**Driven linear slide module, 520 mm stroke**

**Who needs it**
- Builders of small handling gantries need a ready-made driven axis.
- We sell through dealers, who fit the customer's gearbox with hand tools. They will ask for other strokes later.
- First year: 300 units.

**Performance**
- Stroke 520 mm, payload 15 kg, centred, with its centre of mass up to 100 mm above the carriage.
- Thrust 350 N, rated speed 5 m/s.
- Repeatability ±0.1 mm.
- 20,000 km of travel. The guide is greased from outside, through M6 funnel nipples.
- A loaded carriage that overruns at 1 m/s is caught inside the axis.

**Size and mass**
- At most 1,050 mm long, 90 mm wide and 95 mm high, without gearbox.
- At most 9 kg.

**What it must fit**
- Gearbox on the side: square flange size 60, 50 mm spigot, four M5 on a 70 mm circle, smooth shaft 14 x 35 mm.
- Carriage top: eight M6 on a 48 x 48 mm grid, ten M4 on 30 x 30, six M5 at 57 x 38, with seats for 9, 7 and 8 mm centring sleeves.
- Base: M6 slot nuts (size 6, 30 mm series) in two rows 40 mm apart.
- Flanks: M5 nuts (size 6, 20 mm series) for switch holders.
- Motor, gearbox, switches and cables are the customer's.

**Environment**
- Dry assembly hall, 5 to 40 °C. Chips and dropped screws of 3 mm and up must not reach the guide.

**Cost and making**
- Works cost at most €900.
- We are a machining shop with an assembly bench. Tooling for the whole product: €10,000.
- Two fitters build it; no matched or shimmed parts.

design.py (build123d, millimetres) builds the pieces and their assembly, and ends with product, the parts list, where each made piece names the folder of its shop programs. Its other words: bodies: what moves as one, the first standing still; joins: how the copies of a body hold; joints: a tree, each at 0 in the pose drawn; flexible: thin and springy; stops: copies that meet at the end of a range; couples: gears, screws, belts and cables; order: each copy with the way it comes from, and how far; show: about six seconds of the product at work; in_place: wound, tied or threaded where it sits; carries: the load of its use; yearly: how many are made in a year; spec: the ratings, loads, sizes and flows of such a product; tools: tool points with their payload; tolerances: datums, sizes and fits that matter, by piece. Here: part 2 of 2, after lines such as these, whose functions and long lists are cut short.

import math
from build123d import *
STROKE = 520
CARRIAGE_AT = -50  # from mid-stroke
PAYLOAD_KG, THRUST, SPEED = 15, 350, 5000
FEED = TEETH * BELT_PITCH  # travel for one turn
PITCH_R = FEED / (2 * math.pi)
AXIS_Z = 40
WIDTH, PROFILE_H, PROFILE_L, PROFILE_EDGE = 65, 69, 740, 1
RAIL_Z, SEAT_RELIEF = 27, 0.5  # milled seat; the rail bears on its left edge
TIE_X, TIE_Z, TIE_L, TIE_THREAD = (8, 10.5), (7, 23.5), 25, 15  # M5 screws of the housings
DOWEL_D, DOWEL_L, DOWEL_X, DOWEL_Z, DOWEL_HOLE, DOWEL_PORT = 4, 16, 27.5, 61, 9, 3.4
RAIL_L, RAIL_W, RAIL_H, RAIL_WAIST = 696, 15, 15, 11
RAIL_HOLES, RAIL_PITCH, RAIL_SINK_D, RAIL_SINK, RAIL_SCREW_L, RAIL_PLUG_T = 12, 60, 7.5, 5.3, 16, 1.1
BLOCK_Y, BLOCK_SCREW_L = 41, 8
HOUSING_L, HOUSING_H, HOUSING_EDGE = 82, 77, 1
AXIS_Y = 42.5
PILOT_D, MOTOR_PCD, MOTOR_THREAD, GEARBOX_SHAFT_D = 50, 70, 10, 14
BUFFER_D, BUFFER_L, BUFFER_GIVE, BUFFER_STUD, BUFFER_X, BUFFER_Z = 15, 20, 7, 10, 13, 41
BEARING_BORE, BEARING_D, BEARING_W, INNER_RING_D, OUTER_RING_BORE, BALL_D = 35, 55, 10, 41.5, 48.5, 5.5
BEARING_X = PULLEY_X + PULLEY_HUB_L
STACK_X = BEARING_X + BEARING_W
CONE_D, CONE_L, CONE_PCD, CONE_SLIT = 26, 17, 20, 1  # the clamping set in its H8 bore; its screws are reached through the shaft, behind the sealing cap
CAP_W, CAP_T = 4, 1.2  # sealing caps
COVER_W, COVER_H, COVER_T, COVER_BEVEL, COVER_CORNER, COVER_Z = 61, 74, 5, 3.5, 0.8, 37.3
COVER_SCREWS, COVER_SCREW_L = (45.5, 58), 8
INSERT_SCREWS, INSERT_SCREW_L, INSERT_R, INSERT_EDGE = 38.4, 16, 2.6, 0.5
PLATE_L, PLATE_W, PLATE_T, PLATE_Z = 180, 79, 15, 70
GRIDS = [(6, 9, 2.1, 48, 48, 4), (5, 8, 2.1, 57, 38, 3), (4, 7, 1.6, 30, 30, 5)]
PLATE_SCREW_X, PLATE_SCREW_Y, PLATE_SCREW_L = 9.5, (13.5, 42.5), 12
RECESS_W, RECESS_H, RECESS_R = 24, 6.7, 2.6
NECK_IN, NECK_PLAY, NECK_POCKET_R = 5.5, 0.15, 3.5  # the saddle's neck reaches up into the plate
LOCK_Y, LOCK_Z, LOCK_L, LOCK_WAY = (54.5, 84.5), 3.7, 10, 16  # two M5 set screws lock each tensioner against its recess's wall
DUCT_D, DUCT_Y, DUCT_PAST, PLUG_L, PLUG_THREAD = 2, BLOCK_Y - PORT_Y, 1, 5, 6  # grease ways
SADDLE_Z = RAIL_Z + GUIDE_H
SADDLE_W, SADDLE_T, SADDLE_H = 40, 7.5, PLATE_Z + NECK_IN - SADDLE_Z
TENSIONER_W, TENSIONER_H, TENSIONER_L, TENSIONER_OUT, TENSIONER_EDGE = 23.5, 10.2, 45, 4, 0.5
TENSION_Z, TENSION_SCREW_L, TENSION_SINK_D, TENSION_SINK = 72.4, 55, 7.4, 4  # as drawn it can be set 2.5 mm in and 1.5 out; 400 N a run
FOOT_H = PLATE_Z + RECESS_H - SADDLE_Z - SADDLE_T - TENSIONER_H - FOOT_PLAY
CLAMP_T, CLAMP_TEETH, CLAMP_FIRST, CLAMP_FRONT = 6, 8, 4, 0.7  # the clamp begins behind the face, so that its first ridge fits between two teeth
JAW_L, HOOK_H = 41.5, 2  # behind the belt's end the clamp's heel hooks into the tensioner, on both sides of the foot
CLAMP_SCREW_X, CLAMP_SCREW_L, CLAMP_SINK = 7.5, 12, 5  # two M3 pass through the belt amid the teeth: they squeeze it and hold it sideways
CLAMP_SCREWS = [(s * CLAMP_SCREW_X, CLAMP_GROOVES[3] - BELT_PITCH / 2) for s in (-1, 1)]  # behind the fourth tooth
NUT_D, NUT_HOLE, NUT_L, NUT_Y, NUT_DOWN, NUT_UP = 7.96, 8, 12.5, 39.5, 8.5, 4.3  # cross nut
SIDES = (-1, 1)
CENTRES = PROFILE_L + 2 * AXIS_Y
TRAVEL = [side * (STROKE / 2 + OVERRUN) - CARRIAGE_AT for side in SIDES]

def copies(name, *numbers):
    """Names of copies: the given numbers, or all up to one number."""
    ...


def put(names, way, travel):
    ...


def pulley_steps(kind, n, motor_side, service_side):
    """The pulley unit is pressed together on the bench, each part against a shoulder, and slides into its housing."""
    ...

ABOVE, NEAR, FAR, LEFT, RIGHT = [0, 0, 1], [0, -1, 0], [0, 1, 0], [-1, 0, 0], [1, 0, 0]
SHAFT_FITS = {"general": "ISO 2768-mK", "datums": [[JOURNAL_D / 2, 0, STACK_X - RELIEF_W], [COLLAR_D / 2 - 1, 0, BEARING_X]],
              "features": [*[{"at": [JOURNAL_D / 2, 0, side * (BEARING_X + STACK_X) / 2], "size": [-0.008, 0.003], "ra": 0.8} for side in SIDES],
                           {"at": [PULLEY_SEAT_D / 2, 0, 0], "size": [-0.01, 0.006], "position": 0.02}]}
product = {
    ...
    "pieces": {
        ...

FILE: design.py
        "Duct plug": {"bought": f"ISO4026 M3x{PLUG_L}"},  # set flush in thread sealant
        "Dowel": {"bought": f"ISO2338 {DOWEL_D}x{DOWEL_L}"},
        "Rail screw": {"bought": f"ISO4762 M4x{RAIL_SCREW_L}"},
        "Block screw": {"bought": f"ISO4762 M4x{BLOCK_SCREW_L}"},
        "Plate screw": {"bought": f"ISO4762 M4x{PLATE_SCREW_L}", "finish": "zinc steel"},
        "Housing screw": {"bought": f"ISO4762 M5x{TIE_L}"},
        "Cover screw": {"bought": f"ISO4762 M3x{COVER_SCREW_L}", "finish": "zinc steel"},
        "Insert screw": {"bought": f"ISO4762 M3x{INSERT_SCREW_L}", "finish": "zinc steel"},
        "Clamp screw": {"bought": f"ISO4762 M3x{CLAMP_SCREW_L}"},
        "Tension screw": {"bought": f"ISO4762 M4x{TENSION_SCREW_L}", "finish": "blackened steel"},
        "Lock screw": {"bought": f"ISO4026 M5x{LOCK_L}"},
    },
    "bodies": {
        "frame": ["Profile-1"],
        "carriage": ["Carriage plate-1", "Saddle-1", *copies("Ball block", 2), *copies("Block screw", 8), *copies("Plate screw", 8), *copies("O-ring", 4),
                     *copies("Cross nut", 2), *copies("Belt clamp", 2), *copies("Belt tensioner", 2), *copies("Clamp screw", 4), *copies("Tension screw", 2),
                     *copies("Grease nipple", 2), *copies("Duct plug", 2), *copies("Lock screw", 4)],
        "drive pulley": ["Drive shaft-1", "Drive pulley-1", "Clamping set-1", *copies("Bearing inner ring", 1, 2)],
        "idler pulley": ["Idler shaft-1", "Idler pulley-1", *copies("Bearing inner ring", 3, 4)],
    },
    "joins": [
        *[[plug, "Guide rail-1", "press"] for plug in copies("Rail plug", RAIL_HOLES)],
        *[[pin, "Profile-1", "press"] for pin in copies("Dowel", 4)],  # m6 in H7, both drawn at 4, and shut in by blind holes
        *[[f"Bearing inner ring-{n}", "Drive shaft-1" if n < 3 else "Idler shaft-1", "press"] for n in range(1, 5)],
        *[[f"Sealing cap-{n}", f"End housing-{n}", "press"] for n in (1, 2)],
        *[[f"Bore circlip-{n}", f"End housing-{n}", "snap"] for n in (1, 2)],
        ["Pilot cap-1", "End housing-2", "press"],
        ["Drive pulley-1", "Drive shaft-1", "press"],
        ["Idler pulley-1", "Idler shaft-1", "press"],
        ["Clamping set-1", "Drive shaft-1", "press"],  # a cone press fit, which its four screws draw up
    ],
    "joints": [
        {"name": "travel", "type": "slide", "on": "frame", "moves": "carriage", "at": [0, CARRIAGE_AT, SADDLE_Z], "axis": [0, 1, 0], "range": TRAVEL},
        # The pulleys have no stops of their own: the belt ends their 3.3 turns with the travel
        {"name": "input", "type": "hinge", "on": "frame", "moves": "drive pulley", "at": [0, -CENTRES / 2, AXIS_Z], "axis": [-1, 0, 0]},
        {"name": "idler", "type": "hinge", "on": "frame", "moves": "idler pulley", "at": [0, CENTRES / 2, AXIS_Z], "axis": [-1, 0, 0]},
    ],
    "stops": [{"joint": "travel", "at": at, "between": ["Saddle-1", buffer]} for at, buffer in zip(TRAVEL, copies("Buffer", 1, 3))],
    "couples": [  # the belt is an open length, and the carriage closes its loop
        {"follows": "travel", "drive": "input", "ratio": FEED / 360, "between": ["Belt clamp-1", "Drive pulley-1"], "belt": "Toothed belt-1"},
        {"follows": "idler", "drive": "input", "between": ["Idler pulley-1", "Drive pulley-1"], "belt": "Toothed belt-1"},
    ],
    "tools": [{"on": "Carriage plate-1", "at": [0, CARRIAGE_AT, PLATE_Z + PLATE_T], "payload_kg": PAYLOAD_KG}],
    "carries": [{"on": ["Carriage plate-1"], "newtons": PAYLOAD_KG * 10}],
    "order": [
        {"put": ["Profile-1"]},
        put("Nut strip-1", NEAR, PROFILE_L),
        put("Guide rail-1", ABOVE, 50),
        put(copies("Rail screw", RAIL_HOLES), ABOVE, 55),
        put(copies("Rail plug", RAIL_HOLES), ABOVE, 35),
        {"group": "runner", "steps": [
            {"put": copies("Ball block", 2)}, put(copies("O-ring", 1, 2), ABOVE, 15), put("Saddle-1", ABOVE, 25), put(copies("Block screw", 8), ABOVE, 35)]},
        put("@runner", NEAR, 430),
        put(copies("Dowel", 1, 2), NEAR, 15), put(copies("Dowel", 3, 4), FAR, 15),
        {"group": "drive end", "steps": [{"put": ["End housing-1"]}, put(copies("Buffer", 1, 2), FAR, 15)]},
        put("@drive end", NEAR, 25), put(copies("Housing screw", 4), NEAR, 100),
        {"group": "idler end", "steps": [{"put": ["End housing-2"]}, put(copies("Buffer", 3, 4), NEAR, 15)]},
        put("@idler end", FAR, 25), put(copies("Housing screw", 5, 6, 7, 8), FAR, 100),
        *pulley_steps("Drive", 1, RIGHT, LEFT),
        *pulley_steps("Idler", 2, LEFT, RIGHT),
        put(copies("Belt clamp", 2), ABOVE, 20),
        {"put": ["Toothed belt-1"], "in_place": "threaded"},  # through the tunnel and round both pulleys, while the covers are off
        put(copies("Belt tensioner", 2), ABOVE, 15),
        put(copies("Clamp screw", 4), ABOVE, 25),  # 0.8 N m, with thread lock: more crushes the belt and bends the clamp
        put(copies("Cross nut", 2), ABOVE, 15),
        put("Tension screw-1", NEAR, 65), put("Tension screw-2", FAR, 65),  # only started here; they are tightened once the plate is on
        put(copies("O-ring", 3, 4), ABOVE, 15),
        {"group": "table", "steps": [
            {"put": ["Carriage plate-1"]}, put("Duct plug-1", LEFT, 10), put("Duct plug-2", RIGHT, 10),
            put("Grease nipple-1", NEAR, 15), put("Grease nipple-2", FAR, 15)]},
        put("@table", ABOVE, 30),
        put(copies("Plate screw", 8), ABOVE, 30),
        put(copies("Lock screw", 1, 2), RIGHT, 35), put(copies("Lock screw", 3, 4), LEFT, 35),  # once the belt is tensioned; 1 N m, with thread lock: more bows the plate
        put(copies("Stop insert", 2), ABOVE, 15),
        put(copies("Insert screw", 1, 2), FAR, 25), put(copies("Insert screw", 3, 4), NEAR, 25),
        put(["Sealing cap-1", "Pilot cap-1"], LEFT, 10), put("Sealing cap-2", RIGHT, 10),
        put("End cover-1", NEAR, 10), put(copies("Cover screw", 4), NEAR, 15),
        put("End cover-2", FAR, 10), put(copies("Cover screw", 5, 6, 7, 8), FAR, 15),
    ],
    "show": [{"move": {"input": (at - CARRIAGE_AT) * 360 / FEED}, "seconds": seconds}
             for at, seconds in ((STROKE / 2, 1.5), (-STROKE / 2, 2), (STROKE / 4, 1.5), (CARRIAGE_AT, 1))],
    "tolerances": {
        "End housing": {"general": "ISO 2768-mK", "datums": [[WIDTH / 3, 0, AXIS_Z + BUFFER_D], [-DOWEL_X, DOWEL_HOLE / 2, DOWEL_Z]],
                        "features": [*[{"at": [side * (BEARING_X + STACK_X) / 2, AXIS_Y, AXIS_Z], "d": BEARING_D, "size": "H7", "position": 0.05, "ra": 0.8} for side in SIDES],
                                     {"at": [CAP_W / 2 - WIDTH / 2, AXIS_Y, AXIS_Z], "d": PILOT_D, "size": "H7", "position": 0.05}]},
        "Drive shaft": {**SHAFT_FITS, "features": [*SHAFT_FITS["features"], {"at": [0, 0, 0], "d": CONE_D, "size": "H8", "position": 0.03}]},
        "Idler shaft": SHAFT_FITS,
        "Profile": {"general": "ISO 2768-mK", "datums": [[WIDTH / 6, 0, 0], [-RAIL_W / 2, 0, RAIL_Z + 1]],
                    "features": [{"at": [RAIL_W / 3, 0, RAIL_Z], "place": 0.03}]},
        "Carriage plate": {"general": "ISO 2768-mK", "datums": [[0, 0, NECK_IN], [0, NUT_Y, NECK_IN + NUT_UP / 2]],
                           "features": [{"at": [0, 0, PLATE_T], "place": 0.03}, {"at": [0, PLATE_L / 3, RECESS_H], "place": 0.03},
                                        *[{"at": [across / 2, along * (rows - 1) / 2, PLATE_T - depth / 2], "d": seat, "size": "H7", "position": 0.04}
                                          for _, seat, depth, across, along, rows in GRIDS]]},
        # The tensioner slides between the saddle's floor and the plate's recess
        "Saddle": {"general": "ISO 2768-mK", "datums": [[0, 0, SADDLE_H]], "features": [{"at": [0, PLATE_L / 3, SADDLE_T], "place": 0.03}]},
        "Belt tensioner": {"general": "ISO 2768-mK", "datums": [[0, -JAW_L / 2, TENSIONER_H]],
                           "features": [{"at": [0, -(JAW_L + TENSIONER_L) / 2, -FOOT_H], "place": 0.04}, {"at": [0, -JAW_L / 2, 0], "place": 0.05}]},
        "Belt clamp": {"general": "ISO 2768-mK", "datums": [[0, -JAW_L / 2, -CLAMP_T]], "features": [{"at": [0, CLAMP_SCREWS[0][1], 0], "place": 0.04}]},
    },
    "spec": {"grams": 7856, "size": [PLATE_W, PROFILE_L + 2 * (HOUSING_L + COVER_T), PLATE_Z + PLATE_T], "rpm": SPEED * 60 / FEED,
             "loads": [{"on": "Carriage plate-1", "newtons": THRUST, "way": FAR, "at": [0, CARRIAGE_AT, PLATE_Z + PLATE_T]},
                       {"joint": "input", "newton_metres": round(THRUST * PITCH_R / 1000, 1)}],
             "mates": [["End housing-1", f"PCD {MOTOR_PCD}"], ["Carriage plate-1", "holes 48"]]},
}
